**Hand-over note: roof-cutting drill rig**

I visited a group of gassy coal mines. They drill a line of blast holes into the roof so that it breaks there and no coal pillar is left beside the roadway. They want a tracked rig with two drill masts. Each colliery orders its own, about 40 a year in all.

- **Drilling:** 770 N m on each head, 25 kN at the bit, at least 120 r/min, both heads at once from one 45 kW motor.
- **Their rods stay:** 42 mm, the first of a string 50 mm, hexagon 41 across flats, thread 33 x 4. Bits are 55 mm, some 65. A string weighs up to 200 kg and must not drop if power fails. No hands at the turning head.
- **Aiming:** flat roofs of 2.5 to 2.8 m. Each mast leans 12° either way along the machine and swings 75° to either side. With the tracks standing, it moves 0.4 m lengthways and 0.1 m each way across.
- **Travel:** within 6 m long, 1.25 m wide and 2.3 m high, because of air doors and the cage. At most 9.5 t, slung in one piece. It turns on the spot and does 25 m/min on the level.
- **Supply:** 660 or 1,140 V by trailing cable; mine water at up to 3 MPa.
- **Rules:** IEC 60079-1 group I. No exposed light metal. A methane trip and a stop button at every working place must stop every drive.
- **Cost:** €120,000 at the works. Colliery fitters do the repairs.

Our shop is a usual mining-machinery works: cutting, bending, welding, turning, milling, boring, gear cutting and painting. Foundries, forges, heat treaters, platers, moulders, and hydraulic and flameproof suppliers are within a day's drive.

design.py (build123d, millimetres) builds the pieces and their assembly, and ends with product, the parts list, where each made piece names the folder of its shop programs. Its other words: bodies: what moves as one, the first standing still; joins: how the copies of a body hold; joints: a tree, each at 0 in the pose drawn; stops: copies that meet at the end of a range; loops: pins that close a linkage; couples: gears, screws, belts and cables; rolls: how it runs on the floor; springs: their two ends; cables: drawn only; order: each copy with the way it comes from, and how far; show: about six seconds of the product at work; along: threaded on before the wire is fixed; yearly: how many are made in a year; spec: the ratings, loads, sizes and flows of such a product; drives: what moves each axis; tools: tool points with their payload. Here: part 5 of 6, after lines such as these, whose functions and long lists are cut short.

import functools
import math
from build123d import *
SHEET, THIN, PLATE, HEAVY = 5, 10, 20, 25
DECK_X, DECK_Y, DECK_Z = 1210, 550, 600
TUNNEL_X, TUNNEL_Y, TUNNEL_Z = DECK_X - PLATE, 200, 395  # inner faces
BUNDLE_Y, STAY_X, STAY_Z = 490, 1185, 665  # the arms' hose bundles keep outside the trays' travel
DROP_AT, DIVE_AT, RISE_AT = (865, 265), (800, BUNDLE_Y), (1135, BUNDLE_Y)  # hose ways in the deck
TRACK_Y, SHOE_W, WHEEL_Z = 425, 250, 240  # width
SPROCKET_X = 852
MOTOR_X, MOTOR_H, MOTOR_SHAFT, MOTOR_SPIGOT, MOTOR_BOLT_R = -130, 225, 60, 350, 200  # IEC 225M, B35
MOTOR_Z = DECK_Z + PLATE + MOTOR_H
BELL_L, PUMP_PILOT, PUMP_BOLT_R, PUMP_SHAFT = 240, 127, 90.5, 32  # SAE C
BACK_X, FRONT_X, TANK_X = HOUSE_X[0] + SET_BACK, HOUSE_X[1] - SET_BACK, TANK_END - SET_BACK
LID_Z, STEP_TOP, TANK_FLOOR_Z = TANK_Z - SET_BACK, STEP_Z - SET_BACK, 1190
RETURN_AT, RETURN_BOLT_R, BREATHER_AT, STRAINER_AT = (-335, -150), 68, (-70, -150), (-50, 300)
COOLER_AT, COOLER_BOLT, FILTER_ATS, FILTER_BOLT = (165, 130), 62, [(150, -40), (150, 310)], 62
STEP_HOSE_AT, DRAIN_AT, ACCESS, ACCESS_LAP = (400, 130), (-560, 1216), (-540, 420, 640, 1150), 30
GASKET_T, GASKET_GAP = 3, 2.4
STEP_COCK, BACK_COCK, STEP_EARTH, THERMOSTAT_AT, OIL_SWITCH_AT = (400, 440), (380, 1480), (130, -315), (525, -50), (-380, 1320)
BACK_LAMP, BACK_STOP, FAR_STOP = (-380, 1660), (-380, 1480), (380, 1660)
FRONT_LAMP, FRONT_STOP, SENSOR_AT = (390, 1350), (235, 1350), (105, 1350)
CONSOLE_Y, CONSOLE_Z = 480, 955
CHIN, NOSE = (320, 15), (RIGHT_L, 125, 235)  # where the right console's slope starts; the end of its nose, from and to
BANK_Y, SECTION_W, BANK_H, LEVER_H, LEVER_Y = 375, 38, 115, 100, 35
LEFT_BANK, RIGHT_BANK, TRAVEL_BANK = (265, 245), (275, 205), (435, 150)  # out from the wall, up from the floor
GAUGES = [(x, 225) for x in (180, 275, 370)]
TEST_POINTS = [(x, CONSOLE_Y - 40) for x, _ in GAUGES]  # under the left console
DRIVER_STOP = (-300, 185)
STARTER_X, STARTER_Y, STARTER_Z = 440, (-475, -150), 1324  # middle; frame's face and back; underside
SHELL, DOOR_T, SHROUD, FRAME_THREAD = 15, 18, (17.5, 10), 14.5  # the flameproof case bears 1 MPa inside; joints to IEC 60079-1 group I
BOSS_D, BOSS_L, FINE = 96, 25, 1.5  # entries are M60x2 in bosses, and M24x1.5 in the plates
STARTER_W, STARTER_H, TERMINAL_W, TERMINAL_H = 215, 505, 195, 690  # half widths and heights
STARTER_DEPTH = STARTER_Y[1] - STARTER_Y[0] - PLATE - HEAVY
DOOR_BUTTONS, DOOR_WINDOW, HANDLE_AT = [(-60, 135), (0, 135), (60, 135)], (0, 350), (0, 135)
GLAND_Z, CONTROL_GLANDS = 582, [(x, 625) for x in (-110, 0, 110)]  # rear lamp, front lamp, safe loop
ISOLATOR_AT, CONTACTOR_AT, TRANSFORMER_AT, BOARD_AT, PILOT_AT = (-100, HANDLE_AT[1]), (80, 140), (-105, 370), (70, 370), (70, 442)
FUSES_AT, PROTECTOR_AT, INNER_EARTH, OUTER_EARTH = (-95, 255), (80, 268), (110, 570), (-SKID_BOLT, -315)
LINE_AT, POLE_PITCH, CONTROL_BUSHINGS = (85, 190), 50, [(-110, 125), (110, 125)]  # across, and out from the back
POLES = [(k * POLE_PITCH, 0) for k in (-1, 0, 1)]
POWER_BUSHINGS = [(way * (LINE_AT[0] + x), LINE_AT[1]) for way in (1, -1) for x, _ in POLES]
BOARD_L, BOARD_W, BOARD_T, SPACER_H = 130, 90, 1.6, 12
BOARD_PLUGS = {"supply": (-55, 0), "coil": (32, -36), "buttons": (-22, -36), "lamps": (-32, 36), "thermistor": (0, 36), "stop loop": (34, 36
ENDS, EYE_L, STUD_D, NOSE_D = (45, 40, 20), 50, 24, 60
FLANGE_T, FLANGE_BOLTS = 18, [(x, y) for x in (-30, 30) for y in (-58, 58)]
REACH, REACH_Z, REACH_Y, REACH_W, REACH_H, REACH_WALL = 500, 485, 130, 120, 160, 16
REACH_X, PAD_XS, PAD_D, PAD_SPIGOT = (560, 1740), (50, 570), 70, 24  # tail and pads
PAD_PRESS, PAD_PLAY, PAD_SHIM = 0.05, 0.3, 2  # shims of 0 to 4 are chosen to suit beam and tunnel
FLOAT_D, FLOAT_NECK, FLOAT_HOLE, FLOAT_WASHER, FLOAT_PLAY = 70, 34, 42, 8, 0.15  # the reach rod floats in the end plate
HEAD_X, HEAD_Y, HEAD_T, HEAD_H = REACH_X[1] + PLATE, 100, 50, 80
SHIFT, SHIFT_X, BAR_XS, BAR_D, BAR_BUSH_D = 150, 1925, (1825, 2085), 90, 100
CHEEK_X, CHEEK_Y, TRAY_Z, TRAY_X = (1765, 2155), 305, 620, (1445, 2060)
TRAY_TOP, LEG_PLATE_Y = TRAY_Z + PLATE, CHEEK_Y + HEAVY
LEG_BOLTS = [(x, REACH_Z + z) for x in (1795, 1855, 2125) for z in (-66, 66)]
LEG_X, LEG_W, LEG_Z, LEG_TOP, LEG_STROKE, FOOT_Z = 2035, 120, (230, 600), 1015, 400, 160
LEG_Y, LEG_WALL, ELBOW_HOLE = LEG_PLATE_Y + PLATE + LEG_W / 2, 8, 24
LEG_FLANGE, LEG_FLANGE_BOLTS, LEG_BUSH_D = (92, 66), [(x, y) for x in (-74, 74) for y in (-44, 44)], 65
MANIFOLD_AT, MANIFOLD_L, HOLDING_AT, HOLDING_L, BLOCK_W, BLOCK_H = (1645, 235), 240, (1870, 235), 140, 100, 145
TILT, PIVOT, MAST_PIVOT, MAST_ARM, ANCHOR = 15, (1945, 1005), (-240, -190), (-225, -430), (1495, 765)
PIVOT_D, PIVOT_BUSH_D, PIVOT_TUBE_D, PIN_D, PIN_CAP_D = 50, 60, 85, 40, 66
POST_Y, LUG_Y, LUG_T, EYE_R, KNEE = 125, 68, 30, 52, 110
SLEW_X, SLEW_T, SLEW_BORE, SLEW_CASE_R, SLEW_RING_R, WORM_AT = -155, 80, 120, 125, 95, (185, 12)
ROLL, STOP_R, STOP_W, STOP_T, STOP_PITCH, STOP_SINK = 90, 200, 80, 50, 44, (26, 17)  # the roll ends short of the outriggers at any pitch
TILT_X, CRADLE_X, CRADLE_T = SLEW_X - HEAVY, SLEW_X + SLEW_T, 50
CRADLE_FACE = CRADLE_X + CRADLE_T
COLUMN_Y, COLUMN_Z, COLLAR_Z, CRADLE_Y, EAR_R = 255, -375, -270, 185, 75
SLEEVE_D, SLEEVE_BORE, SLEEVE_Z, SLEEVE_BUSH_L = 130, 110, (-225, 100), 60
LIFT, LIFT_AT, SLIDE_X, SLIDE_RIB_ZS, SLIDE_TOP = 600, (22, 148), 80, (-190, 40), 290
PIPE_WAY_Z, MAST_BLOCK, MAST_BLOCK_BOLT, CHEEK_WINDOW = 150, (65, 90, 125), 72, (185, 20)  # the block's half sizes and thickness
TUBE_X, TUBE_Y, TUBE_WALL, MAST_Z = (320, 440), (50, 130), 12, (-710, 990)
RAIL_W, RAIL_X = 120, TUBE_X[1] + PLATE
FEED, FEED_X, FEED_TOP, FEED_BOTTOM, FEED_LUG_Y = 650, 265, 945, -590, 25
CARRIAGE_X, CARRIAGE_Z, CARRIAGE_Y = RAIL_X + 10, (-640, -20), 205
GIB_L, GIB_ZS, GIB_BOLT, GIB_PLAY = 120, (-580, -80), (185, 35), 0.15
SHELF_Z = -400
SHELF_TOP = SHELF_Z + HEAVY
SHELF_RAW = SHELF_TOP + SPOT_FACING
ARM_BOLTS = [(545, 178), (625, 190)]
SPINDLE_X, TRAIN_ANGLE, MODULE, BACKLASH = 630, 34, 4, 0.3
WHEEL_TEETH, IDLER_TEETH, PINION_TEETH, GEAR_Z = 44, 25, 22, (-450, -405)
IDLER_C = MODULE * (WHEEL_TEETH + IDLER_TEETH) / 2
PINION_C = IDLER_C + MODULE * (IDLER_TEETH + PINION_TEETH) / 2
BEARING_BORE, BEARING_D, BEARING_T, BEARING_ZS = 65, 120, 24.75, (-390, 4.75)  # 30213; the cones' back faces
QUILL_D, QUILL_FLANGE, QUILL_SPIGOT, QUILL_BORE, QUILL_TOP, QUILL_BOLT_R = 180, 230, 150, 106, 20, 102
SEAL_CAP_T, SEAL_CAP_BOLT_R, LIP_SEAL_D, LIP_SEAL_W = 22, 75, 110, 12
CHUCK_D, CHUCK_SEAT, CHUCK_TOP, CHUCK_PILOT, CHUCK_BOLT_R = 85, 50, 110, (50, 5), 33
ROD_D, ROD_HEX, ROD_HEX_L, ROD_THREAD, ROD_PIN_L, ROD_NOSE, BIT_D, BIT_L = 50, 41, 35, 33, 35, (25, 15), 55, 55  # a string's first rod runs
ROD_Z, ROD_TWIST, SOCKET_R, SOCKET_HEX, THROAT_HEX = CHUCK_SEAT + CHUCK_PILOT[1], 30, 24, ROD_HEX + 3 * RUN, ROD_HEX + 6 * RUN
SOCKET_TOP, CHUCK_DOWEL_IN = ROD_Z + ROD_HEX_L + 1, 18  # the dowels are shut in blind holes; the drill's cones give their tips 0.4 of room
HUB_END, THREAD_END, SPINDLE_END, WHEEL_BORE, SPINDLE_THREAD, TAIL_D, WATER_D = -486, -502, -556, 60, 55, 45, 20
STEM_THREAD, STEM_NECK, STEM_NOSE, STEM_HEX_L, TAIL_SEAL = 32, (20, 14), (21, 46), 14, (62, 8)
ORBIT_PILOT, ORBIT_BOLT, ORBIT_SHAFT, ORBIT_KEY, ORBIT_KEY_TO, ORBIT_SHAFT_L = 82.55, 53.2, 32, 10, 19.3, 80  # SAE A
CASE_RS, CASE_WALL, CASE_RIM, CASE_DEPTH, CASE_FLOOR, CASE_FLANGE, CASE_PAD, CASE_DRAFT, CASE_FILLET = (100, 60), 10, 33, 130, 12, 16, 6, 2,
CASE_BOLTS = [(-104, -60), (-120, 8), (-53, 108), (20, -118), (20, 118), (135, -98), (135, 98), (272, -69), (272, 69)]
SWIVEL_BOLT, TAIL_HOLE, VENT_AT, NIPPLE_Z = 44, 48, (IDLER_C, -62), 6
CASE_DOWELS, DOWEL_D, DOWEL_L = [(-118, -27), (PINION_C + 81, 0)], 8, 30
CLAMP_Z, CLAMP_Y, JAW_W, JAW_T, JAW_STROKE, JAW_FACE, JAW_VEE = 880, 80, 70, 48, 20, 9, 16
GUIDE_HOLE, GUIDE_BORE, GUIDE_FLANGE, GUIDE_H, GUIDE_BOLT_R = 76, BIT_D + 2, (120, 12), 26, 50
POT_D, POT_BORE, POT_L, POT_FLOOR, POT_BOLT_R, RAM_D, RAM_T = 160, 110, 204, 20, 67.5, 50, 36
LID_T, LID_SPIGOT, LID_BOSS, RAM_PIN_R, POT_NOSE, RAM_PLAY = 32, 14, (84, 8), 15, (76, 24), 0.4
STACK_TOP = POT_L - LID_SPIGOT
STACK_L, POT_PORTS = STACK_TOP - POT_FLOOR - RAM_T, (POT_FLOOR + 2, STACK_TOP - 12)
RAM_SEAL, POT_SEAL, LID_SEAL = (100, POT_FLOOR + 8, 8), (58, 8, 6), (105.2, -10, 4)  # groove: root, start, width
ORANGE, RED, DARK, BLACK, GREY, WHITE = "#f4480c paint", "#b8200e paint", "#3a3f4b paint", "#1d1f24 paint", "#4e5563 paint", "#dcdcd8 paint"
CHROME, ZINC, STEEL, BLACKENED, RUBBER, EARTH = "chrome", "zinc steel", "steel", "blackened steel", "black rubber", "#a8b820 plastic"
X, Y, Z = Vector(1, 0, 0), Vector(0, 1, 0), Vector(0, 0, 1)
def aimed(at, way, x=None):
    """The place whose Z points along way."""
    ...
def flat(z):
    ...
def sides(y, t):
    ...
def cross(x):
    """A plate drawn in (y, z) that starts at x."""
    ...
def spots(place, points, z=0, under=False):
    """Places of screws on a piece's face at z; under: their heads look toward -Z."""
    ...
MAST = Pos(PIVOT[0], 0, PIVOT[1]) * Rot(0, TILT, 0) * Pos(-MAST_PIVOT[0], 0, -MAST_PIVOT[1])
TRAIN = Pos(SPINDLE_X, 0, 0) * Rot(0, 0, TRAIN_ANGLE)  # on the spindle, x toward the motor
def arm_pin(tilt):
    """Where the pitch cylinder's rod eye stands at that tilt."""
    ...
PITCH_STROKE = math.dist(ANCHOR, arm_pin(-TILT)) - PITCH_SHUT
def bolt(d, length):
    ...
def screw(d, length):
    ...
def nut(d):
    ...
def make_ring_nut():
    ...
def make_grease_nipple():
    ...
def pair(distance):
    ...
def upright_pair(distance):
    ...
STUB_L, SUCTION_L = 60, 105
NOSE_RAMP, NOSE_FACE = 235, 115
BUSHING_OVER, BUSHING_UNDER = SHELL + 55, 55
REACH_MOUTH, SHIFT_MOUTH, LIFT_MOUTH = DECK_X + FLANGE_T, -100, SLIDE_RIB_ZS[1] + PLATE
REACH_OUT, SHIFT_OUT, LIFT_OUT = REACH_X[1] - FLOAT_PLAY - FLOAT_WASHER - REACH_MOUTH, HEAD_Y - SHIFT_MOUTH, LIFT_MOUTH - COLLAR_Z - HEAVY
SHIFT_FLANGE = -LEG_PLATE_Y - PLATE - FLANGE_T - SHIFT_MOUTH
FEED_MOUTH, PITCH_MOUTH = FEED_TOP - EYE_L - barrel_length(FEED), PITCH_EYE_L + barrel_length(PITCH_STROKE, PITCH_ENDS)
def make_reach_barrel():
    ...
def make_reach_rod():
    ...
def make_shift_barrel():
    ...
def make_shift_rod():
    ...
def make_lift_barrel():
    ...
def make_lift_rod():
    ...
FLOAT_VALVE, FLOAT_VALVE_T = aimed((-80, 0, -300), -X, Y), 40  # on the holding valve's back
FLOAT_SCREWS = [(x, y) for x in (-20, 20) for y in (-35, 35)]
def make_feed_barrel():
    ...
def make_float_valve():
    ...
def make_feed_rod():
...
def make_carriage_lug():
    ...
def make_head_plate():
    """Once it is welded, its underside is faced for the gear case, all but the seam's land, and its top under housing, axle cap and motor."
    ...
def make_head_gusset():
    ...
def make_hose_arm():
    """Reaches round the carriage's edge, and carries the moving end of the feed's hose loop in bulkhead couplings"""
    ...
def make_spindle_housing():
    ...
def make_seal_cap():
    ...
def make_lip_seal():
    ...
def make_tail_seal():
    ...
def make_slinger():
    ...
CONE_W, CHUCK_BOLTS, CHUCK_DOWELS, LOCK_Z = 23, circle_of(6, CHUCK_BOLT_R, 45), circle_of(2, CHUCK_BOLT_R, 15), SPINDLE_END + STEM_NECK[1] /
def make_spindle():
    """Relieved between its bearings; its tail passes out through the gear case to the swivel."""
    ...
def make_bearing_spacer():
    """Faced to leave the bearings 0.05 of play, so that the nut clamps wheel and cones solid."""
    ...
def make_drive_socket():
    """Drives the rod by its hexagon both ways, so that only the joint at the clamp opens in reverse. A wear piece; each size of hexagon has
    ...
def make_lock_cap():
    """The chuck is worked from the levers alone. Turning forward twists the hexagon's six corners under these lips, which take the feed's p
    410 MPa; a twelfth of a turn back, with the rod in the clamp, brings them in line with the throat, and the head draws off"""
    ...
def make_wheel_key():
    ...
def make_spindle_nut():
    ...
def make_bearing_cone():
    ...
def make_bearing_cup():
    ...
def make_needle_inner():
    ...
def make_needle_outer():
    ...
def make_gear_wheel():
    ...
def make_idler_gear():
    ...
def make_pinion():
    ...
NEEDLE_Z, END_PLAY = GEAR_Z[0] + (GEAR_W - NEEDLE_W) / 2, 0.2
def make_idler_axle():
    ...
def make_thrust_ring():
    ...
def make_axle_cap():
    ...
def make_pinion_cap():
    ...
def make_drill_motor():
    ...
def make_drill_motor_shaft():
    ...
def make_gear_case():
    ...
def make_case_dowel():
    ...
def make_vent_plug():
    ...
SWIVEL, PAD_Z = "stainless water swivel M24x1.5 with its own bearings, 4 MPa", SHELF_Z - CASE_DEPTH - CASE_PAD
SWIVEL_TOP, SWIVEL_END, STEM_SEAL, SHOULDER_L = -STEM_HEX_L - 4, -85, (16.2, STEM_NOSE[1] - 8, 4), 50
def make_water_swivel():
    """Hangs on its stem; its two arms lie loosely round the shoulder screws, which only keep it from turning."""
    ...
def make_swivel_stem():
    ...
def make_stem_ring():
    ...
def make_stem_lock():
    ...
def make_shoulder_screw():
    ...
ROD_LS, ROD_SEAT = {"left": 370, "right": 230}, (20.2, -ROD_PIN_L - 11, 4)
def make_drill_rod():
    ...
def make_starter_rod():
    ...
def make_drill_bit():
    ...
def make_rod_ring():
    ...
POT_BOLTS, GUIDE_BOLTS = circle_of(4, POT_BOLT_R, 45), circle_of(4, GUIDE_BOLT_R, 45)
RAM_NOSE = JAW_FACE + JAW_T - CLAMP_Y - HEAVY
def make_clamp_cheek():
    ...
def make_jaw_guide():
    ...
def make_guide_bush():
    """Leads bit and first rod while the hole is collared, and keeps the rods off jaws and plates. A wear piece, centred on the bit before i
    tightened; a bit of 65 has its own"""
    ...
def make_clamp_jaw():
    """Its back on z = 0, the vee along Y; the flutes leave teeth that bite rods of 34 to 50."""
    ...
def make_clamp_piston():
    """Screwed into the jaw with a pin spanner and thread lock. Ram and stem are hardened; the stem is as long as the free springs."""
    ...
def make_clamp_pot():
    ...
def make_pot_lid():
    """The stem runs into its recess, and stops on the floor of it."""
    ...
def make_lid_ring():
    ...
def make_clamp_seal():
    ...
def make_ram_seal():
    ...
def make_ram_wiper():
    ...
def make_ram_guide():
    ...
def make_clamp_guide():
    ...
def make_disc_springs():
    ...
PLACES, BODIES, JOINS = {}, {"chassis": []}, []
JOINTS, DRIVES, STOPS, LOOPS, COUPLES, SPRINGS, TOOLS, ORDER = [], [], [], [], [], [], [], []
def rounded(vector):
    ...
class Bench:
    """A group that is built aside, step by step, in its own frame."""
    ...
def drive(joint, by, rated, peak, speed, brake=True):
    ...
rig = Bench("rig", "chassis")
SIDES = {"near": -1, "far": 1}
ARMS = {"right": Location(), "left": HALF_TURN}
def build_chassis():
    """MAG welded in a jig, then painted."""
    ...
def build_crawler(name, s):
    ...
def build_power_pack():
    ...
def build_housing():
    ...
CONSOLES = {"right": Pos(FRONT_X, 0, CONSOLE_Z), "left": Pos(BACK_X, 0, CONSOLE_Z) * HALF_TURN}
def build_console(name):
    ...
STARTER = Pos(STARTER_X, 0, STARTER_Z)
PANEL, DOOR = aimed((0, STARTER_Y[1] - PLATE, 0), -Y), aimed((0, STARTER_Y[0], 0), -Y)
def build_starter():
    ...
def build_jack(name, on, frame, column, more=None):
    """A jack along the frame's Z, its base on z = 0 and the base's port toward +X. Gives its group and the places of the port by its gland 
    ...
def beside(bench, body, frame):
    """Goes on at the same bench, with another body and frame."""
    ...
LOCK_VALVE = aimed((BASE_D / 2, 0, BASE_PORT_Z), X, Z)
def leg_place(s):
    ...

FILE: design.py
def build_reach(arm):
    reach, shift = f"{arm} reach", f"{arm} shift"
    at = beside(rig, "chassis", ARMS[arm])
    seat = aimed((REACH_MOUTH, 0, REACH_Z), X)
    cylinder = at.unit([(make_reach_barrel, None), (make_reach_rod, reach)], seat, X, 800)
    at.fasten(bolt(12, 35), spots(seat, FLANGE_BOLTS), 600)
    at.put(make_float_washer, seat * flat(REACH_OUT), body=reach)
    b = Bench(reach, reach, ARMS[arm])
    end = b.put(make_reach_end, cross(REACH_X[1]))
    places = [aimed((REACH_X[0], s * REACH_Y, REACH_Z), X, Y * s) for s in (-1, 1)]
    beams = [b.put(make_reach_beam, place, -X, weld=[end]) for place in places]
    cheeks = [b.put(make, place, X, weld=[end]) for make, place in zip((make_rod_cheek, make_barrel_cheek), sides(HEAD_Y, HEAD_T))]
    for beam, place in zip(beams, places):
        for spot, out in PAD_SEATS:
            b.put(make_pad_shim, place * aimed(spot, out), travel=60)
            b.put(make_wear_pad, place * aimed(spot, out) * flat(PAD_SHIM), travel=60, press=[beam])
    for cheek, s in zip(cheeks, (1, -1)):
        for x in BAR_XS:
            b.put(make_bar_bush, aimed((x, s * HEAD_Y, REACH_Z), Y * s, -Z), travel=150, press=[cheek])
        b.fasten(make_grease_nipple, [aimed((x, s * (HEAD_Y + HEAD_T / 2), REACH_Z - HEAD_H), -Z) for x in BAR_XS])
    at.take(b, X, 1300)
    at.put(make_float_nut, seat * flat(REACH_OUT + FLOAT_WASHER), travel=450, body=reach)
    at.slide(reach, "chassis", (TUNNEL_X - 300, 0, REACH_Z), X, (-REACH, 0), [cylinder] * 2)
    drive(reach, cylinder, 30000, 49000, 50)

    b = Bench(shift, shift, ARMS[arm])
    tray = b.put(make_tray, flat(TRAY_Z))
    bolster = b.put(make_tray_bolster, flat(TRAY_Z - HEAD_T), -Z, weld=[tray])
    for make, y, way, seams in ((make_carriage_cheek, CHEEK_Y, -Z, [tray, bolster]), (make_post, POST_Y, Z, [tray])):
        for place in sides(y, HEAVY):
            b.put(make, place, way, weld=seams)
    at.take(b, Z)
    at = beside(rig, shift, ARMS[arm])
    for x in BAR_XS:
        at.put(make_guide_bar, aimed((x, 0.5 - LEG_PLATE_Y, REACH_Z), Y), travel=750)
    for k, s in enumerate((1, -1), 1):
        b, foot = Bench(f"{arm} leg housing {k}", shift, ARMS[arm]), Pos(LEG_X, s * LEG_Y, 0) * Rot(0, 0, 90 - 90 * s)
        housing = b.put(make_leg_tube, foot * flat(LEG_Z[0]))
        end = b.put(make_leg_end, foot * flat(LEG_Z[0] - PLATE), -Z, weld=[housing])
        b.put(make_leg_flange, foot * flat(LEG_Z[1]), weld=[housing])
        b.put(make_leg_plate, sides(LEG_PLATE_Y, PLATE)[s < 0], -Y * s, weld=[housing])
        b.put(make_leg_bush, foot * flat(LEG_Z[0] - PLATE), -Z, press=[end])
        leg = f"{arm} outrigger {k}"
        jack, port, tip = build_jack(leg, shift, ARMS[arm] * leg_place(s), False, Rot(0, 0, 90 * s))
        b.take(jack, Z, 900)
        b.fasten(bolt(12, 35), spots(foot, LEG_FLANGE_BOLTS, LEG_Z[1] + 2 * PLATE), 450)
        on = beside(b, shift, jack.frame)
        on.put(make_hose_elbow, port)
        on.put(make_leg_foot, tip, body=leg)
        on.put(screw(20, 40), tip * flat(24), body=leg)
        at.take(b, Y * s)
        at.fasten(bolt(16, 40), [aimed((x, s * (LEG_PLATE_Y + PLATE), z), Y * s) for x, z in LEG_BOLTS], 200)
    seat = aimed((SHIFT_X, SHIFT_MOUTH, REACH_Z), Y)
    cylinder = at.unit([(make_shift_barrel, None), (make_shift_rod, reach)], seat, -Y, 800)
    at.fasten(screw(12, 35), spots(seat, FLANGE_BOLTS, SHIFT_FLANGE, True), 250)
    at.put(nut(STUD_D), aimed((SHIFT_X, HEAD_Y + HEAD_T, REACH_Z), Y), body=reach)
    at.slide(shift, reach, (SHIFT_X, 0, REACH_Z), Y, (-SHIFT, SHIFT), [cylinder] * 2)
    drive(shift, cylinder, 30000, 49000, 50)


def build_head(arm):
    """The carriage with its rotary head, which runs in semi-fluid grease; its flanges are bedded in anaerobic sealant."""
    feed, spindle, idler, pinion = (f"{arm} {name}" for name in ("feed", "spindle", "idler gear", "pinion"))
    b = Bench(feed, feed, ARMS[arm] * MAST)
    plate = b.put(make_carriage_plate, cross(CARRIAGE_X))
    shelf = b.put(make_head_plate, flat(SHELF_Z), X, weld=[plate])
    for place in sides(125, PLATE):
        b.put(make_head_gusset, place, Z, weld=[plate, shelf])
    for place in sides(FEED_LUG_Y, PLATE):
        b.put(make_carriage_lug, place, -X, weld=[plate])
    q = Bench(f"{arm} quill", feed, b.frame * TRAIN)
    housing = q.put(make_spindle_housing, Location())
    bearing = [(make_bearing_cup, None), (make_bearing_cone, spindle)]
    races = [q.unit(bearing, aimed((0, 0, BEARING_ZS[1]), -Z), Z)]
    shaft = q.put(make_spindle, Location(), travel=650, body=spindle)
    q.put(make_bearing_spacer, Location(), -Z, 650, spindle)
    races.append(q.unit(bearing, flat(BEARING_ZS[0]), -Z))
    JOINS.extend(join for cup, cone in races for join in ([cup, housing, "press"], [cone, shaft, "press"]))
    cap = q.put(make_seal_cap, flat(QUILL_TOP))
    q.fasten(screw(8, 35), spots(flat(QUILL_TOP), SEAL_CAP_SCREWS, SEAL_CAP_T))
    q.put(make_lip_seal, flat(QUILL_TOP + SEAL_CAP_T - LIP_SEAL_W), press=[cap])
    q.put(make_grease_nipple, aimed((QUILL_D / 2, 0, NIPPLE_Z), X))
    q.put(make_wheel_key, Location(), X, body=spindle)
    g = beside(b, feed, q.frame)
    g.take(q, Z, 600)
    g.fasten(screw(12, 40), spots(flat(SHELF_TOP), QUILL_BOLTS, PLATE), 550)
    chuck = Bench(f"{arm} drive socket", spindle, q.frame)
    socket = chuck.put(make_drive_socket, Location())
    chuck.put(make_slinger, flat(CHUCK_SEAT + 3), -Z, press=[socket])
    for at in CHUCK_DOWELS:
        chuck.put(make_case_dowel, Pos(*at, SOCKET_TOP - CHUCK_DOWEL_IN), press=[socket])
    g.take(chuck, Z)
    g.put(make_lock_cap, Location(), body=spindle)
    g.fasten(screw(10, 80), spots(flat(CHUCK_TOP), CHUCK_BOLTS), body=spindle)
    wheel = g.put(make_gear_wheel, flat(HUB_END), -Z, body=spindle)
    g.put(make_spindle_nut, aimed((0, 0, HUB_END), -Z), body=spindle)
    axle = Bench(f"{arm} idler set", feed, q.frame * Pos(IDLER_C, 0))
    gear = axle.put(make_idler_gear, flat(GEAR_Z[0]), body=idler)
    _, outer = axle.unit([(make_needle_inner, None), (make_needle_outer, idler)], flat(NEEDLE_Z), Z)
    JOINS.append([outer, gear, "press"])
    axle.put(make_idler_axle, Location(), -Z)
    axle.put(make_thrust_ring, Location())
    g.take(axle, -Z)
    g.put(make_axle_cap, Pos(IDLER_C, 0, SHELF_TOP), travel=550)
    g.put(bolt(16, 30), Pos(IDLER_C, 0, SHELF_TOP + THIN), travel=550)
    g.put(make_vent_plug, Pos(*VENT_AT, SHELF_RAW), travel=550)
    seat = Pos(PINION_C, 0, SHELF_TOP)
    motor = g.unit([(make_drill_motor, None), (make_drill_motor_shaft, pinion, 180 / PINION_TEETH)], seat, Z, 600)
    for s in (-1, 1):
        g.put(screw(12, 40), seat * Pos(0, s * ORBIT_BOLT, 18), [Z * 45, Y * s * 300])
    small = g.put(make_pinion, seat * flat(-ORBIT_SHAFT_L) * Rot(0, 0, 180 / PINION_TEETH), -Z, body=pinion)
    g.put(make_pinion_cap, seat * flat(-ORBIT_SHAFT_L - THIN), -Z, body=pinion)
    g.put(bolt(8, 25), seat * aimed((0, 0, -ORBIT_SHAFT_L - THIN), -Z), body=pinion)
    for at in CASE_DOWELS:
        g.put(make_case_dowel, Pos(*at, SHELF_Z - DOWEL_L / 2), -Z, press=[shelf])
    case = g.put(make_gear_case, flat(SHELF_Z), -Z)
    g.fasten(screw(10, 35), spots(flat(SHELF_Z), CASE_BOLTS, -CASE_FLANGE, True), 300)
    g.put(bolt(10, 16), aimed((PINION_C, 0, PAD_Z), -Z))  # drain plug
    g.put(make_tail_seal, flat(PAD_Z + TAIL_SEAL[1]) * Rot(180, 0, 0), press=[case])
    swivel = Bench(f"{arm} swivel", feed, q.frame * flat(SPINDLE_END))
    swivel.unit([(make_water_swivel, None), (make_swivel_stem, spindle)], Location(), Z)
    swivel.put(make_stem_ring, in_groove(STEM_SEAL), body=spindle)
    g.take(swivel, -Z)
    g.put(make_stem_lock, aimed((STEM_NECK[0] / 2 + 12, 0, LOCK_Z), X), body=spindle)
    g.fasten(make_shoulder_screw, spots(flat(PAD_Z), pair(SWIVEL_BOLT), 0, True), 200)
    for name, x in ((spindle, 0), (idler, IDLER_C), (pinion, PINION_C)):
        g.joint(name, "hinge", feed, (x, 0, GEAR_Z[1]), Z)
    COUPLES.append({"follows": idler, "drive": spindle, "ratio": -WHEEL_TEETH / IDLER_TEETH, "between": [gear, wheel]})
    COUPLES.append({"follows": pinion, "drive": idler, "ratio": -IDLER_TEETH / PINION_TEETH, "between": [small, gear]})
    drive(spindle, motor, 770, 830, 900, False)
    string = Bench(f"{arm} string", spindle, q.frame * flat(ROD_Z))
    string.put(make_drill_rod if arm == "left" else make_starter_rod, Location())
    string.put(make_rod_ring, in_groove(ROD_SEAT), -Z)
    tool = string.put(make_drill_bit, flat(ROD_LS[arm]))
    g.take(string, Z)
    g.steps[-1]["turn"] = {"at": g.point(0, 0, ROD_Z), "axis": g.way(Z), "angle": ROD_TWIST}
    TOOLS.append({"on": tool, "at": string.point(0, 0, ROD_LS[arm] + BIT_L), "payload_kg": 200})
    return b

def build_feed_unit(arm):
    """Lift slide, feed beam and clamp, with the carriage on its rails."""
    lift, feed = f"{arm} lift", f"{arm} feed"
    b = Bench(lift, lift, ARMS[arm] * MAST)
    foot = b.put(make_beam_foot, flat(MAST_Z[0] - PLATE))
    tubes = [b.put(make_beam_tube, Pos(sum(TUBE_X) / 2, s * sum(TUBE_Y) / 2, MAST_Z[0]), weld=[foot]) for s in (1, -1)]
    rails = [b.put(make_feed_rail, Pos(RAIL_X - PLATE / 2, s * (TUBE_Y[0] + RAIL_W / 2), MAST_Z[s < 0]) * Rot(90 - 90 * s, 0, 0), X, weld=[beam]) for s, beam in zip((1, -1), tubes)]
    top = Bench(f"{arm} beam head", lift, b.frame)
    head = top.put(make_beam_head, flat(MAST_Z[1]))
    for place in sides(FEED_LUG_Y, PLATE):
        top.put(make_feed_lug, place, -Z, weld=[head])
    b.take(top, Z)
    JOINS.extend([head, beam, "weld"] for beam in tubes)
    cheeks = [b.put(make_clamp_cheek, place, X, weld=[rail]) for place, rail in zip(sides(CLAMP_Y, HEAVY), rails)]
    for z in (CLAMP_Z - JAW_W / 2 - PLATE, CLAMP_Z + JAW_W / 2):
        b.put(make_jaw_guide, flat(z), X, weld=cheeks)
    cheeks = [b.put(make_slide_cheek, place, Y * s, weld=[beam]) for place, s, beam in zip(sides(TUBE_Y[1], PLATE), (1, -1), tubes)]
    plate = b.put(make_slide_plate, cross(SLIDE_X), -X, weld=cheeks)
    ribs = [b.put(make, flat(z), -X, weld=[plate]) for make, z in zip((make_lower_rib, make_upper_rib), SLIDE_RIB_ZS)]
    sleeves = [b.put(make_sleeve, Pos(*at, SLEEVE_Z[0]) * Rot(0, 0, math.copysign(90, at[1])), weld=ribs) for at in COLUMNS]
    for at, sleeve in zip(COLUMNS, sleeves):
        b.put(make_sleeve_bush, Pos(*at, SLEEVE_Z[0]), -Z, press=[sleeve])
        b.put(make_sleeve_bush, Pos(*at, SLEEVE_Z[1] - SLEEVE_BUSH_L), press=[sleeve])
        b.put(make_grease_nipple, aimed((0, math.copysign(COLUMN_Y + SLEEVE_D / 2, at[1]), sum(SLEEVE_Z) / 2), Y * at[1]))
    b.take(build_head(arm), X)
    at = beside(b, feed, b.frame)
    for s in (1, -1):
        for z in GIB_ZS:
            seat = flat(z) * Rot(90 - 90 * s, 0, 0)
            for make, place in ((make_gib, seat), (make_gib_shim, seat * cross(KEEPER_X)), (make_gib_keeper, seat * cross(KEEPER_X))):
                at.put(make, place, Y * s)
            at.put(make_grease_nipple, seat * aimed((GIB_GREASE_X, GIB_Y[1], 0), Y))
        at.fasten(bolt(12, 70), spots(cross(CARRIAGE_X), [spot for spot in GIB_SCREWS if spot[0] * s > 0], HEAVY), way=[X * 75, Y * s * 300])
    seat = aimed((FEED_X, 0, FEED_MOUTH), -Z)
    cylinder = b.unit([(make_feed_barrel, None), (make_feed_rod, feed)], seat, [-X * 105, Z * 1700])
    b.put(make_float_valve, seat * FLOAT_VALVE)
    b.fasten(screw(8, 55), spots(seat * FLOAT_VALVE, FLOAT_SCREWS, FLOAT_VALVE_T), 200)
    b.pin(make_feed_pin, FEED_X, FEED_TOP, FEED_LUG_Y + PLATE)
    at.pin(make_feed_pin, FEED_X, FEED_BOTTOM, FEED_LUG_Y + PLATE)
    seat = aimed((CHEEK_WINDOW[0], -TUBE_Y[1] - PLATE, CHEEK_WINDOW[1]), -Y)
    b.put(make_mast_manifold, seat)
    b.fasten(screw(10, 140), spots(seat, upright_pair(MAST_BLOCK_BOLT), MAST_BLOCK[2]), 300)
    seat = Pos(SPINDLE_X, 0, CLAMP_Z + JAW_W / 2 + PLATE)
    b.put(make_guide_bush, seat)
    b.fasten(screw(10, 30), spots(seat, GUIDE_BOLTS, GUIDE_FLANGE[1]), 150)
    b.slide(feed, lift, (RAIL_X, 0, sum(GIB_ZS) / 2), Z, (0, FEED), [cylinder] * 2)
    JOINTS[-1]["after"] = {f"{arm} jaw {k}": JAW_STROKE for k in (1, 2)}  # oil opens the clamp before the rod is fed
    drive(feed, cylinder, 41000, 44000, 167)  # on the annulus; gibs, head and string take up to 15 kN of it
    for k, s in enumerate((1, -1), 1):
        jaw = f"{arm} jaw {k}"
        c = Bench(f"{arm} clamp {k}", lift, b.frame * aimed((SPINDLE_X, s * (CLAMP_Y + HEAVY), CLAMP_Z), Y * s, X * -s))
        at = beside(b, lift, c.frame)
        at.put(make_clamp_jaw, aimed((0, 0, RAM_NOSE), -Z), X * -s, body=jaw)
        pot = c.put(make_clamp_pot, Location())
        c.put(make_ram_seal, Location(), -Z)
        c.spring_on(make_ram_guide, [Location()])
        c.put(make_ram_wiper, Location(), -Z)
        ram = Bench(f"{jaw} piston", jaw, c.frame)
        piston = ram.put(make_clamp_piston, Location())
        ram.put(make_clamp_seal, Location())
        ram.spring_on(make_clamp_guide, [Location()])
        c.take(ram, Z)
        at.take(c, Z)
        stack = at.put(make_disc_springs, flat(POT_FLOOR + RAM_T))
        cover = Bench(f"{jaw} lid", lift, c.frame * flat(POT_L))
        lid = cover.put(make_pot_lid, Location())
        cover.put(make_lid_ring, in_groove(LID_SEAL), -Z)
        at.take(cover, Z)
        at.fasten(screw(12, 260), spots(flat(POT_L), POT_BOLTS, LID_T), 300)  # they catch their threads before the springs press
        at.fasten(make_hose_elbow, [aimed((0, -POT_D / 2, z), -Y, X * -s) for z in POT_PORTS])
        at.slide(jaw, lift, (0, 0, POT_FLOOR), Z, (0, JAW_STROKE), [(piston, pot), (piston, lid)])
        SPRINGS.append({"copy": stack, "from": [jaw, at.point(0, 0, POT_FLOOR + RAM_T)], "to": [lift, at.point(0, 0, STACK_TOP)]})
        drive(jaw, (pot, piston), 60000, 120000, 12)  # opening, against 17 kN of the springs
    return b


COLUMN_PORT = 147  # degrees from the front toward the middle


def roll_stop(bench, place):
    stop = bench.put(make_roll_stop, place)
    bench.fasten(screw(16, 55), spots(place, STOP_SCREWS, STOP_T - STOP_SINK[1]), 150)
    return stop


def build_mast(arm):
    shift, pitch, roll, lift = (f"{arm} {name}" for name in ("shift", "pitch", "roll", "lift"))
    frame = ARMS[arm] * MAST
    t = Bench(pitch, pitch, frame)
    plate = t.put(make_tilt_plate, cross(TILT_X))
    lugs = [t.put(make_tilt_lug, place, -X, weld=[plate]) for place in sides(LUG_Y, LUG_T)]
    hub = t.put(make_pivot_tube, aimed((MAST_PIVOT[0], 0.5 - POST_Y, MAST_PIVOT[1]), Y), weld=lugs)
    for s in (-1, 1):
        t.put(make_pivot_bush, aimed((MAST_PIVOT[0], s * (POST_Y - 50.5), MAST_PIVOT[1]), Y * s), press=[hub])
    t.put(make_grease_nipple, aimed((MAST_PIVOT[0] - PIVOT_TUBE_D / 2, 0, MAST_PIVOT[1]), -X))
    slew = t.unit([(make_slew_case, None), (make_slew_ring, roll)], cross(SLEW_X), X)
    t.fasten(screw(16, 50), spots(cross(TILT_X), CASE_SCREWS, 0, True), 200)
    ends = [roll_stop(t, cross(SLEW_X) * Pos(*at)) for at in TILT_STOPS]

    b = Bench(roll, roll, frame)
    plate = b.put(make_cradle_plate, cross(CRADLE_X))
    foot = b.put(make_cradle_foot, flat(COLUMN_Z - HEAVY), X, weld=[plate])
    collar = b.put(make_cradle_collar, flat(COLLAR_Z), X, weld=[plate])
    for place in sides(75, PLATE):
        b.put(make_cradle_web, place, X, weld=[plate, foot, collar])
    dog = roll_stop(b, cross(CRADLE_X) * Pos(*CRADLE_STOP) * Rot(180, 0, 0))
    t.take(b, X)
    b = beside(t, roll, frame)
    b.fasten(screw(16, 70), spots(cross(CRADLE_X), RING_SCREWS, CRADLE_T), 200)
    b.put(make_roll_manifold, cross(CRADLE_FACE))
    b.fasten(screw(12, 50), spots(cross(CRADLE_FACE), ROLL_BLOCK_SCREWS, HEAVY), 200)
    unit = build_feed_unit(arm)
    cylinders = []
    for at in LIFTS:
        cylinders.append(unit.unit([(make_lift_barrel, None), (make_lift_rod, roll)], aimed((*at, LIFT_MOUTH), -Z), Z, 1100))
        unit.put(make_ring_nut, aimed((*at, SLIDE_RIB_ZS[1]), -Z), travel=450)
    b.take(unit, Z, 1400)
    for at in LIFTS:
        b.put(nut(STUD_D), aimed((*at, COLLAR_Z), -Z), [-Z * 35, X * 170, Y * math.copysign(400, at[1])])
    for k, s in enumerate((1, -1), 1):
        jack, port, tip = build_jack(f"{arm} roof jack {k}", roll, frame * Pos(0, s * COLUMN_Y, COLUMN_Z), True, Rot(0, 0, -s * COLUMN_PORT))
        b.take(jack, Z, 1500)
        b.put(make_pin_cap, aimed((0, s * COLUMN_Y, COLUMN_Z - HEAVY), -Z))
        b.put(bolt(16, 35), aimed((0, s * COLUMN_Y, COLUMN_Z - HEAVY - THIN), -Z))
        on = beside(t, roll, jack.frame)
        on.put(make_yield_valve, LOCK_VALVE)
        on.put(make_hose_elbow, port)
        on.put(make_roof_pad, tip, body=jack.name)
        on.put(screw(20, 40), tip * flat(24), body=jack.name)
    on = beside(t, f"{arm} feed", frame)
    on.put(make_hose_arm, flat(SHELF_RAW), Y)
    on.fasten(screw(10, 35), spots(flat(SHELF_RAW), ARM_BOLTS, PLATE), way=[Z * 45, Y * 300])
    b.slide(lift, roll, (0, 0, sum(SLEEVE_Z) / 2), Z, (0, LIFT), [cylinders[0]] * 2)
    drive(lift, cylinders[0], 45000, 50000, 60)
    b.joint(roll, "hinge", pitch, (CRADLE_X, 0, 0), X, (-ROLL, ROLL))
    STOPS.extend({"joint": roll, "at": angle, "between": [dog, end]} for angle, end in zip((-ROLL, ROLL), ends))
    drive(roll, slew, 11000, 12000, 6)

    at = beside(rig, shift, ARMS[arm])
    shell, ram = f"{arm} pitch barrel", f"{arm} pitch rod"
    start, end = Vector(ANCHOR[0], 0, ANCHOR[1]), Vector(arm_pin(TILT)[0], 0, arm_pin(TILT)[1])
    way = (end - start).normalized()
    cylinder = at.unit([(make_pitch_barrel, shell), (make_pitch_rod, ram)], aimed(start + way * PITCH_MOUTH, way, way.cross(Y)), Z)
    at.pin(make_pivot_pin, *ANCHOR, POST_Y + HEAVY)
    at.take(t, X)
    at.pin(make_pivot_pin, *PIVOT, POST_Y + HEAVY)
    beside(rig, pitch, frame).pin(make_pitch_pin, *MAST_ARM, LUG_Y + LUG_T)
    at.joint(pitch, "hinge", shift, (PIVOT[0], 0, PIVOT[1]), Y, (-2 * TILT, 0))
    at.joint(shell, "hinge", shift, start, Y)
    at.slide(ram, shell, start + way * PITCH_MOUTH, way, (0, round(PITCH_STROKE, 2)), [cylinder] * 2)
    LOOPS.append({"between": [ram, pitch], "at": at.point(*end), "axis": at.way(Y)})
    drive(pitch, cylinder, 55000, 56000, 3)  # 246 kN on 230 to 240 mm; thrust, yielding roof jacks and weight push on the full bore with up to 49 kN m
    for s in (1, -1):
        at.put(make_lock_valve, leg_place(s) * LOCK_VALVE)
    for make, (x, y), length in ((make_manifold, MANIFOLD_AT, MANIFOLD_L), (make_holding_valve, HOLDING_AT, HOLDING_L)):
        for s in (-1, 1):
            at.put(make, Pos(x, s * y, TRAY_TOP), [Z * 30, Y * s * 10, Z * 600] if x < CHEEK_X[0] else Z, 900)
            at.fasten(screw(10, 140), spots(Pos(x, s * y, TRAY_TOP), block_screws(length), BLOCK_H - 20), 300)


build_chassis()
for track_name, track_side in SIDES.items():
    build_crawler(track_name, track_side)
build_power_pack()
build_housing()
for arm_name in ARMS:
    build_console(arm_name)
build_starter()
for arm_name in ARMS:
    build_reach(arm_name)
    build_mast(arm_name)


# ---------------------------------------------------------------- Hoses and cables
# Rails: 660/1140 V three-phase, 50 A, comes by the trailing cable to the right gland, and goes by three shrouded bushings, isolator, fuses (100 A), vacuum
#   contactor (125 A), motor protector, three more bushings and the left gland to the pump motor (4 x 16 mm2, with its thermistor pair). The earth core
#   ends on the stud in the terminal box, a strap joins the case to the housing, and the motor has the fourth core.
# 24 V DC, 4 A, comes from the control transformer to the protection board. The board feeds the two lamps (1.5 A), the pilot relay (0.1 A) and, through
#   its own relay, the contactor's coil (0.8 A). The pilot relay's contact, the motor protector's trip contact and the door's stop button lie in series
#   ahead of that relay's latch: any of them stops the pump, and with it every drive, until the door's start button is pressed again. The door's third
#   button tests the trip. Each lamp has a cable and a gland of its own; the two part at the bushing's terminals, inside the terminal box.
# 12 V DC, 0.2 A, intrinsically safe, comes from the pilot relay by a bushing and a gland of its own. It feeds the methane sensor (0.1 A), and the loop of
#   the sensor's contact, the four stop buttons and the oil temperature switch. The loop ends in a diode, so a cut or crushed lead drops the relay too.
# Oil, 16 MPa: each of the pump's two sections (69 L/min) goes through a pressure filter to the travel valve, whose selector gives it either to one
#   track (31 m/min, or 22 in the strong gear) or to the two banks of one arm (150 r/min and the feed); it returns by cooler and return filter. An arm's twelve
#   spools work reach, shift, two outriggers, pitch, roll, two roof jacks, lift, feed, spindle and clamp. The feed's spool is open to tank in the middle.
#   While oil tightens the clamp for a rod joint, it also opens the float valve, which takes the feed's annulus past the holding valve to a relief of 1 MPa:
#   that bears head and rod (0.7 MPa), and lets the opening thread push them down with 1 kN. As a rod is screwed on, the spool's fourth position lifts them with 0.8 MPa.
#   Port reliefs: roof jacks 6 (their own valves yield at 7), feed up 13 and down 7, lift 8, shutting the clamp 11, roll 14.5 MPa.
# Water comes from the mine's hose to the cooler, and goes by a cock for each arm to the swivel, and through spindle and rod to the bit. While the cocks are
#   shut and the oil is over 45 C, the thermostat lets it run through the cooler to the floor.
# The mast's 13 hoses (jacks 4, lift 2, feed 2, spindle 2, clamp 2, water 1) pass the slew drive's bore of 120 in two sleeves, which fill 30 % of it, and end on the
#   live swivels of the roll manifold. Nine go on to the mast manifold in two sleeves, each with one hose of spindle, feed, lift and clamp, the outer one with the
#   water too; they roll one inside the other, in loops of radius 184 and 149. Spindle and water hang from there in a loop of radius 217 to the hose arm, from
#   which pipes lead on. These are drawn to size.

CABLES = []


def on(body, frame=Location()):
    """Gives the function that turns points in that frame into corners of a hose on that body."""
    return lambda *points: [(body, (frame * Pos(*point)).position) for point in points]


def hose(d, corners, finish=RUBBER, r=None):
    """Straights from corner to corner, with bends of that radius, or of over three diameters."""
    ways = [(b - a).normalized() for (_, a), (_, b) in zip(corners, corners[1:])]
    through = [[corners[0][0], corners[0][1], ways[0]]]
    for (body, at), before, after in zip(corners[1:], ways, ways[1:]):
        leg = (r or 3.3 * d) * math.tan(math.radians(before.get_angle(after)) / 2)
        through += [[body, at - before * leg, before], [body, at + after * leg, after]]
    through.append([corners[-1][0], corners[-1][1], ways[-1]])
    apart = [row for row, last in zip(through, [None] + through) if not last or (row[1] - last[1]).length > 2]
    CABLES.append({"d": d, "finish": finish, "through": [[body, rounded(at), rounded(way)] for body, at, way in apart]})


def rolling_loop(d, corners, crown, finish=RUBBER):
    """Two straight legs of two corners each, and a half circle between them. It is fast only at its ends, and rolls as one of them moves;
    its crown is drawn with the body of that corner"""
    way, across = (corners[1][1] - corners[0][1]).normalized(), corners[2][1] - corners[1][1]
    through = [(body, at, way * s) for (body, at), s in zip(corners, (1, 1, -1, -1))]
    through.insert(2, (corners[crown][0], corners[1][1] + (across + way * across.length) / 2, across.normalized()))
    CABLES.append({"d": d, "finish": finish, "through": [[body, rounded(at), rounded(heading)] for body, at, heading in through]})


def lay_power_pack():
    c = on("chassis")
    pump, port, head = MOTOR_X + BELL_L, 72, STEP_TOP + 30
    hose(60, c((*STRAINER_AT, TANK_FLOOR_Z + THIN + GASKET_GAP - STUB_L + 22 - SUCTION_L), (*STRAINER_AT, MOTOR_Z), (pump + 240, STRAINER_AT[1], MOTOR_Z), (pump + 240, port, MOTOR_Z)))
    for (x, y), section, up in zip(FILTER_ATS, (130, 275), (385, 410)):
        hose(25, c((pump + section, 0, MOTOR_Z + 95), (pump + section, 0, 1000), (up, y, 1130), (up, y, head), (x + 48, y, head)))
    (x, near), (_, far) = FILTER_ATS
    right, left = FRONT_X + RIGHT_BANK[0], BACK_X - LEFT_BANK[0]
    right_z, left_z, inner = CONSOLE_Z + RIGHT_BANK[1] + 95, CONSOLE_Z + LEFT_BANK[1] + 95, BANK_Y - 65
    travel, port_z = FRONT_X + NOSE[0] - 3 - SHEET - (CONSOLE_Y - SHEET - BANK_Y), CONSOLE_Z + TRAVEL_BANK[1] + 55
    inlet, outlet = (lambda s: [(860, s * 135, port_z), (travel - 26, s * 135, port_z), (travel - 26, s * 60, port_z)]), (lambda s: [(travel + 29, s * 60, port_z), (travel + 29, s * 220, port_z)])
    hose(22, c((x + 48, near, head + 45), (430, near, head + 45), (430, near - 15, 1150), (430, -150, 1000), (430, -160, 690), (780, -200, 660), (960, -200, 800), (760, -150, 1020), *inlet(-1)))
    hose(22, c((x + 48, far, head + 45), (440, far, head + 45), (440, 190, 1110), (700, 135, 1110), *inlet(1)))
    hose(22, c(*outlet(-1), (right + 19, -200, right_z), (right + 19, -inner, right_z)))
    hose(22, c(*outlet(1), (900, 215, 1050), (620, 70, 1075), (300, 60, 1115), (-760, 120, 1110), (left + 95, 130, left_z), (left + 95, inner, left_z)))
    for x, z in ((right + 95, right_z), (left - 95, left_z)):
        hose(25, c((x, -inner, z), (x, inner, z)))  # pressure, tank and load signal from bank to bank
    cooler, top = COOLER_AT[0] + 90, (RETURN_AT[0] + 75, RETURN_AT[1], LID_Z + 60)
    hose(32, c((right - 57, inner, right_z), (right - 57, 170, right_z), (760, 170, 1000), (900, 170, 780), (740, 170, 650), (420, 150, 700), (400, COOLER_AT[1], STEP_TOP + 150), (cooler, COOLER_AT[1], STEP_TOP + 150)))
    hose(25, c((left + 57, -inner, left_z), (left + 57, -150, left_z), (-770, -140, 1120), (400, -140, 1120), (420, 150, 1000)))
    hose(32, c((cooler, COOLER_AT[1], STEP_TOP + 380), (440, COOLER_AT[1], STEP_TOP + 380), (380, -10, top[2]), (0, 0, top[2]), (top[0] + 130, top[1] + 65, top[2]), top), ORANGE)
    valve, valve_z = travel - 65, port_z + 35
    hose(25, c((valve, 0, port_z - 15), (740, 0, port_z - 15), (700, 20, 860), (540, 110, 760), (420, 150, 900)))  # the travel valve's return
    for s in SIDES.values():
        hose(22, c((valve, s * 25, valve_z), (820, s * 60, valve_z), (820, s * 150, 850), (DROP_AT[0], s * DROP_AT[1], 720), (DROP_AT[0], s * DROP_AT[1], 400), (1060, s * 245, 320), (1070, s * 172, WHEEL_Z - 60), (SPROCKET_X + 55, s * 172, WHEEL_Z)))
        for k in range(3):  # service hoses from the banks to the bundles
            x = right - 95 + 38 * k
            hose(20, c((x, s * inner, right_z), (x, s * 205, right_z), (770 - 60 * k, s * 215, 1020), (690 + 10 * k, s * (260 + 40 * k), 860), (660 + 50 * k, s * (400 + 25 * k), 760), (DIVE_AT[0] - 40, s * DIVE_AT[1], 680)))
    hose(14, c((right, inner, right_z), (right, 240, right_z), (840, 245, 1000), (DROP_AT[0] + 18, DROP_AT[1] + 10, 700), (DROP_AT[0] + 18, DROP_AT[1] + 10, 470), (1100, 265, 325), (DECK_X + 13, 0, 300), (DECK_X + 13, 0, REACH_Z - 125)))
    hose(14, c((left, -inner, left_z), (left, -230, left_z), (-DROP_AT[0] - 20, -225, 900), (-DROP_AT[0], -DROP_AT[1], 700), (-DROP_AT[0], -DROP_AT[1], 470), (-1100, -265, 325), (-DECK_X - 13, 0, 300), (-DECK_X - 13, 0, REACH_Z - 125)))
    for s in SIDES.values():
        y, top = s * MANIFOLD_AT[1], TRAY_TOP + BLOCK_H
        hose(42, c((DIVE_AT[0] - 40, s * BUNDLE_Y, 680), (DIVE_AT[0] + 15, s * BUNDLE_Y, 540), (RISE_AT[0] - 45, s * BUNDLE_Y, 540), (1350, s * BUNDLE_Y, 865))
             + on("right shift")((MANIFOLD_AT[0] - 70, y, 950), (MANIFOLD_AT[0] - 30, y, top)))
        hose(36, c((left - 19, s * inner, left_z), (left - 19, s * 160, left_z), (left + 5, s * 170, 915), (left + 40, s * BUNDLE_Y, 880), (-1000, s * BUNDLE_Y, STAY_Z), (-1270, s * BUNDLE_Y, STAY_Z), (-1350, s * BUNDLE_Y, 870))
             + on("left shift")((70 - MANIFOLD_AT[0], y, 950), (30 - MANIFOLD_AT[0], y, top)))


def lay_water_and_gauges():
    c = on("chassis")
    source = [(COOLER_AT[0] + out, COOLER_AT[1], STEP_TOP + 440) for out in (90, 170)]
    (x, y), z = STEP_COCK, STEP_TOP + 28
    hose(18, c(*source, (335, 260, 1690), (270, y, 1560), (270, y, z), (x - 48, y, z)))
    hose(18, c((x + 48, y, z), (535, y, z), (535, 340, 1410), (410, 250, 1400), (410, 230, 900), (630, 225, 700), (700, 300, 700), (DIVE_AT[0] - 40, DIVE_AT[1], 680)))
    (x, y), back = THERMOSTAT_AT, STEP_HOSE_AT[0]
    hose(18, c(*source, (380, 40, 1620), (back, y, 1500), (back, y, z), (x - 40, y, z)))
    hose(18, c((x + 40, y, z), (670, y, z), (700, y, 1000), (790, -150, 860), (DROP_AT[0] - 20, -DROP_AT[1], 720), (DROP_AT[0] - 20, -DROP_AT[1], 380)))
    hose(3, c((x, y, STEP_TOP + 120), (x, y, STEP_TOP + 380), (COOLER_AT[0] + 80, COOLER_AT[1] - 20, STEP_TOP + 380)), "copper")  # to the thermostat's bulb
    x, (y, z) = BACK_X - THIN - 28, BACK_COCK
    hose(18, c(*source, (365, 245, 1600), (365, 240, 1085), (x - 30, 170, 1085), (x, 190, z), (x, y - 48, z)))
    hose(18, c((x, y + 48, z), (x, y + 125, z), (x - 110, y + 125, z - 50), (x - 130, y - 40, z - 60), (x - 160, 200, 1390), (BACK_X - LEFT_BANK[0] - 19, 200, CONSOLE_Z + LEFT_BANK[1] + 95)))
    stem, right, left = CONSOLE_Y - 25, *(on("chassis", place) for place in CONSOLES.values())
    for (x, z), (_, y) in zip(GAUGES, TEST_POINTS):
        hose(5, left((x, y, 25), (x, y, z)))
        hose(5, right((x, stem, z), (x, BANK_Y + 55, z)))
        hose(5, left((x, stem, z), (x, BANK_Y - 110, z), (x, BANK_Y - 110, LEFT_BANK[1] + 28), (x, BANK_Y - 60, LEFT_BANK[1] + 28)))


def lay_electrics():
    c, box = on("chassis"), on("chassis", STARTER * PANEL)
    depth, mouth, (x, out) = STARTER_DEPTH / 2, TERMINAL_W + BOSS_L + 115, POWER_BUSHINGS[1]
    over, under = STARTER_H - SHELL + BUSHING_OVER, STARTER_H - SHELL - BUSHING_UNDER
    hose(30, box((mouth - 30, GLAND_Z, depth), (150, GLAND_Z, depth)))
    hose(30, box((-150, GLAND_Z, depth), (-mouth - 30, GLAND_Z, depth)) + c((-540, -310, 1875), (-690, -170, 1830), (-760, 110, 1620), (-760, 222, 1380), (-750, 222, 1125), (-430, 222, 1115), (-430, 265, MOTOR_Z + 130)), ORANGE)
    for stud, _ in POWER_BUSHINGS:
        hose(8, box((math.copysign(150, stud), GLAND_Z, depth), (stud, GLAND_Z + 55, depth - 10), (stud, GLAND_Z + 55, out), (stud, over, out)))
    for k, (pole, _) in enumerate(POLES):
        to, high = ISOLATOR_AT[0] + 0.7 * pole, ISOLATOR_AT[1] + 32
        hose(8, box((x + pole, under, out), (x + pole, 385 - 12 * k, out), (to, 280 - 12 * k, 235), (to, high, 225), (to, high, 150)))
    for start, end in (((ISOLATOR_AT[0] - 32, ISOLATOR_AT[1] - 32, 150), (FUSES_AT[0] - 38, FUSES_AT[1], 90)), ((FUSES_AT[0] + 38, FUSES_AT[1], 90), (CONTACTOR_AT[0] - 52, CONTACTOR_AT[1], 150)),
                       ((*CONTACTOR_AT, 150), (*PROTECTOR_AT, 90))):
        hose(14, box(start, (*start[:2], 210), (*end[:2], 210), end))
    hose(14, box((32, PROTECTOR_AT[1], 90), (32, PROTECTOR_AT[1], 160), (-x, 370, out), (-x, under, out)))
    hose(6, box((FUSES_AT[0] - 38, FUSES_AT[1] + 32, 45), (FUSES_AT[0] - 38, TRANSFORMER_AT[1] - 48, 45)))
    hose(8, box((150, GLAND_Z, depth), (INNER_EARTH[0], INNER_EARTH[1], 80), (*INNER_EARTH, 22)), EARTH)
    hose(8, on("chassis", STARTER)((*OUTER_EARTH, SHELL + 22), (*OUTER_EARTH, SHELL + 55)) + c((*STEP_EARTH, STARTER_Z + SHELL + 55), (*STEP_EARTH, STEP_TOP + 22)), EARTH)
    plug = lambda name: (BOARD_AT[0] + BOARD_PLUGS[name][0], BOARD_AT[1] + BOARD_PLUGS[name][1])
    lead = lambda name, high: box((*plug(name), SPACER_H + BOARD_T + 10), (*plug(name), high))
    hose(5, lead("supply", 55) + box((TRANSFORMER_AT[0] + 55, plug("supply")[1], 55)))
    hose(5, lead("coil", 55) + box((150, 315, 55), (150, CONTACTOR_AT[1] + 50, 55)))
    hose(5, lead("stop loop", 45) + box((plug("stop loop")[0], PILOT_AT[1] - 16, 45)))
    hose(5, box((PILOT_AT[0] + 52, PILOT_AT[1], 40), (160, PILOT_AT[1], 40), (160, PROTECTOR_AT[1] + 15, 40), (PROTECTOR_AT[0] + 54, PROTECTOR_AT[1] + 15, 40)))  # the trip contact
    (plain, out), (safe, _) = CONTROL_BUSHINGS
    below, above = STARTER_H - SHELL - 12, STARTER_H + 20
    for name, high in (("thermistor", 110), ("lamps", 90)):
        hose(5, lead(name, high) + box((plain, 440, out), (plain, below, out)))
    hose(5, box((plain, above, out), (plain, GLAND_Z, out), (-150, GLAND_Z, depth)))
    hose(5, box((safe, PILOT_AT[1], 60), (safe, PILOT_AT[1], out), (safe, below, out)), "#2858a8 plastic")
    for x, y in DOOR_BUTTONS:
        hose(4, lead("buttons", 245) + box((x, y + 60, 235), (x, y, 235), (x, y, STARTER_DEPTH + HEAVY + DOOR_T - 45)))
    face, back, rear, front, loop = FRONT_X - THIN + 25, BACK_X - THIN - 25, *CONTROL_GLANDS
    hose(8, box((safe, above, out), (safe, above + 30, 110), (*loop, 70), (*loop, -110)) + c((face + 20, -30, 1480), (face, SENSOR_AT[0] - 80, SENSOR_AT[1]), (face, SENSOR_AT[0] - 35, SENSOR_AT[1])))
    hose(8, c((face, SENSOR_AT[0] + 35, SENSOR_AT[1]), (face, FRONT_STOP[0] - 36, FRONT_STOP[1])))
    button, stop_z = FRONT_X + NOSE[0] + 22, CONSOLE_Z + NOSE[1] + NOSE_FACE / 2 + 12
    hose(8, c((face, FRONT_STOP[0] + 36, FRONT_STOP[1]), (face + 12, 305, FRONT_STOP[1] - 5), (690, 300, 1300), (740, 200, 1290), (740, -240, 1290), (button - 60, -240, 1290), (button, DRIVER_STOP[0], 1290), (button, DRIVER_STOP[0], stop_z + 36)))
    hose(8, c((face, FRONT_STOP[0] - 20, FRONT_STOP[1] + 38), (face, FRONT_STOP[0] - 20, 1470), (330, -90, 1790), (170, -100, 1790), (60, -260, 1765), (back, -280, 1765), (back, -280, BACK_STOP[1]), (back, BACK_STOP[0] + 36, BACK_STOP[1])))
    hose(8, c((back, BACK_STOP[0] - 36, BACK_STOP[1]), (back, BACK_STOP[0] - 75, BACK_STOP[1]), (back, BACK_STOP[0] - 75, OIL_SWITCH_AT[1]), (back, OIL_SWITCH_AT[0] - 11, OIL_SWITCH_AT[1])))
    hose(8, c((back - 12, BACK_STOP[0] + 20, BACK_STOP[1] + 38), (back - 12, BACK_STOP[0] + 20, 1560), (back - 12, FAR_STOP[0], 1560), (back - 12, FAR_STOP[0], FAR_STOP[1] - 36)))
    hose(8, box((plain, above, out), (plain, above + 30, 115), (front[0] - 20, front[1] - 15, 100), (*front, 55), (*front, -110))
         + c((470, -20, 1780), (face + 20, FRONT_LAMP[0], 1480), (face + 10, FRONT_LAMP[0], FRONT_LAMP[1] + 45)))
    hose(8, box((plain, above, out), (plain, above + 30, 110), (*rear, 70), (*rear, -110))
         + c((300, -70, 1830), (160, -120, 1810), (60, -340, 1765), (back - 10, BACK_LAMP[0], 1765), (back - 10, BACK_LAMP[0], BACK_LAMP[1] + 45)))
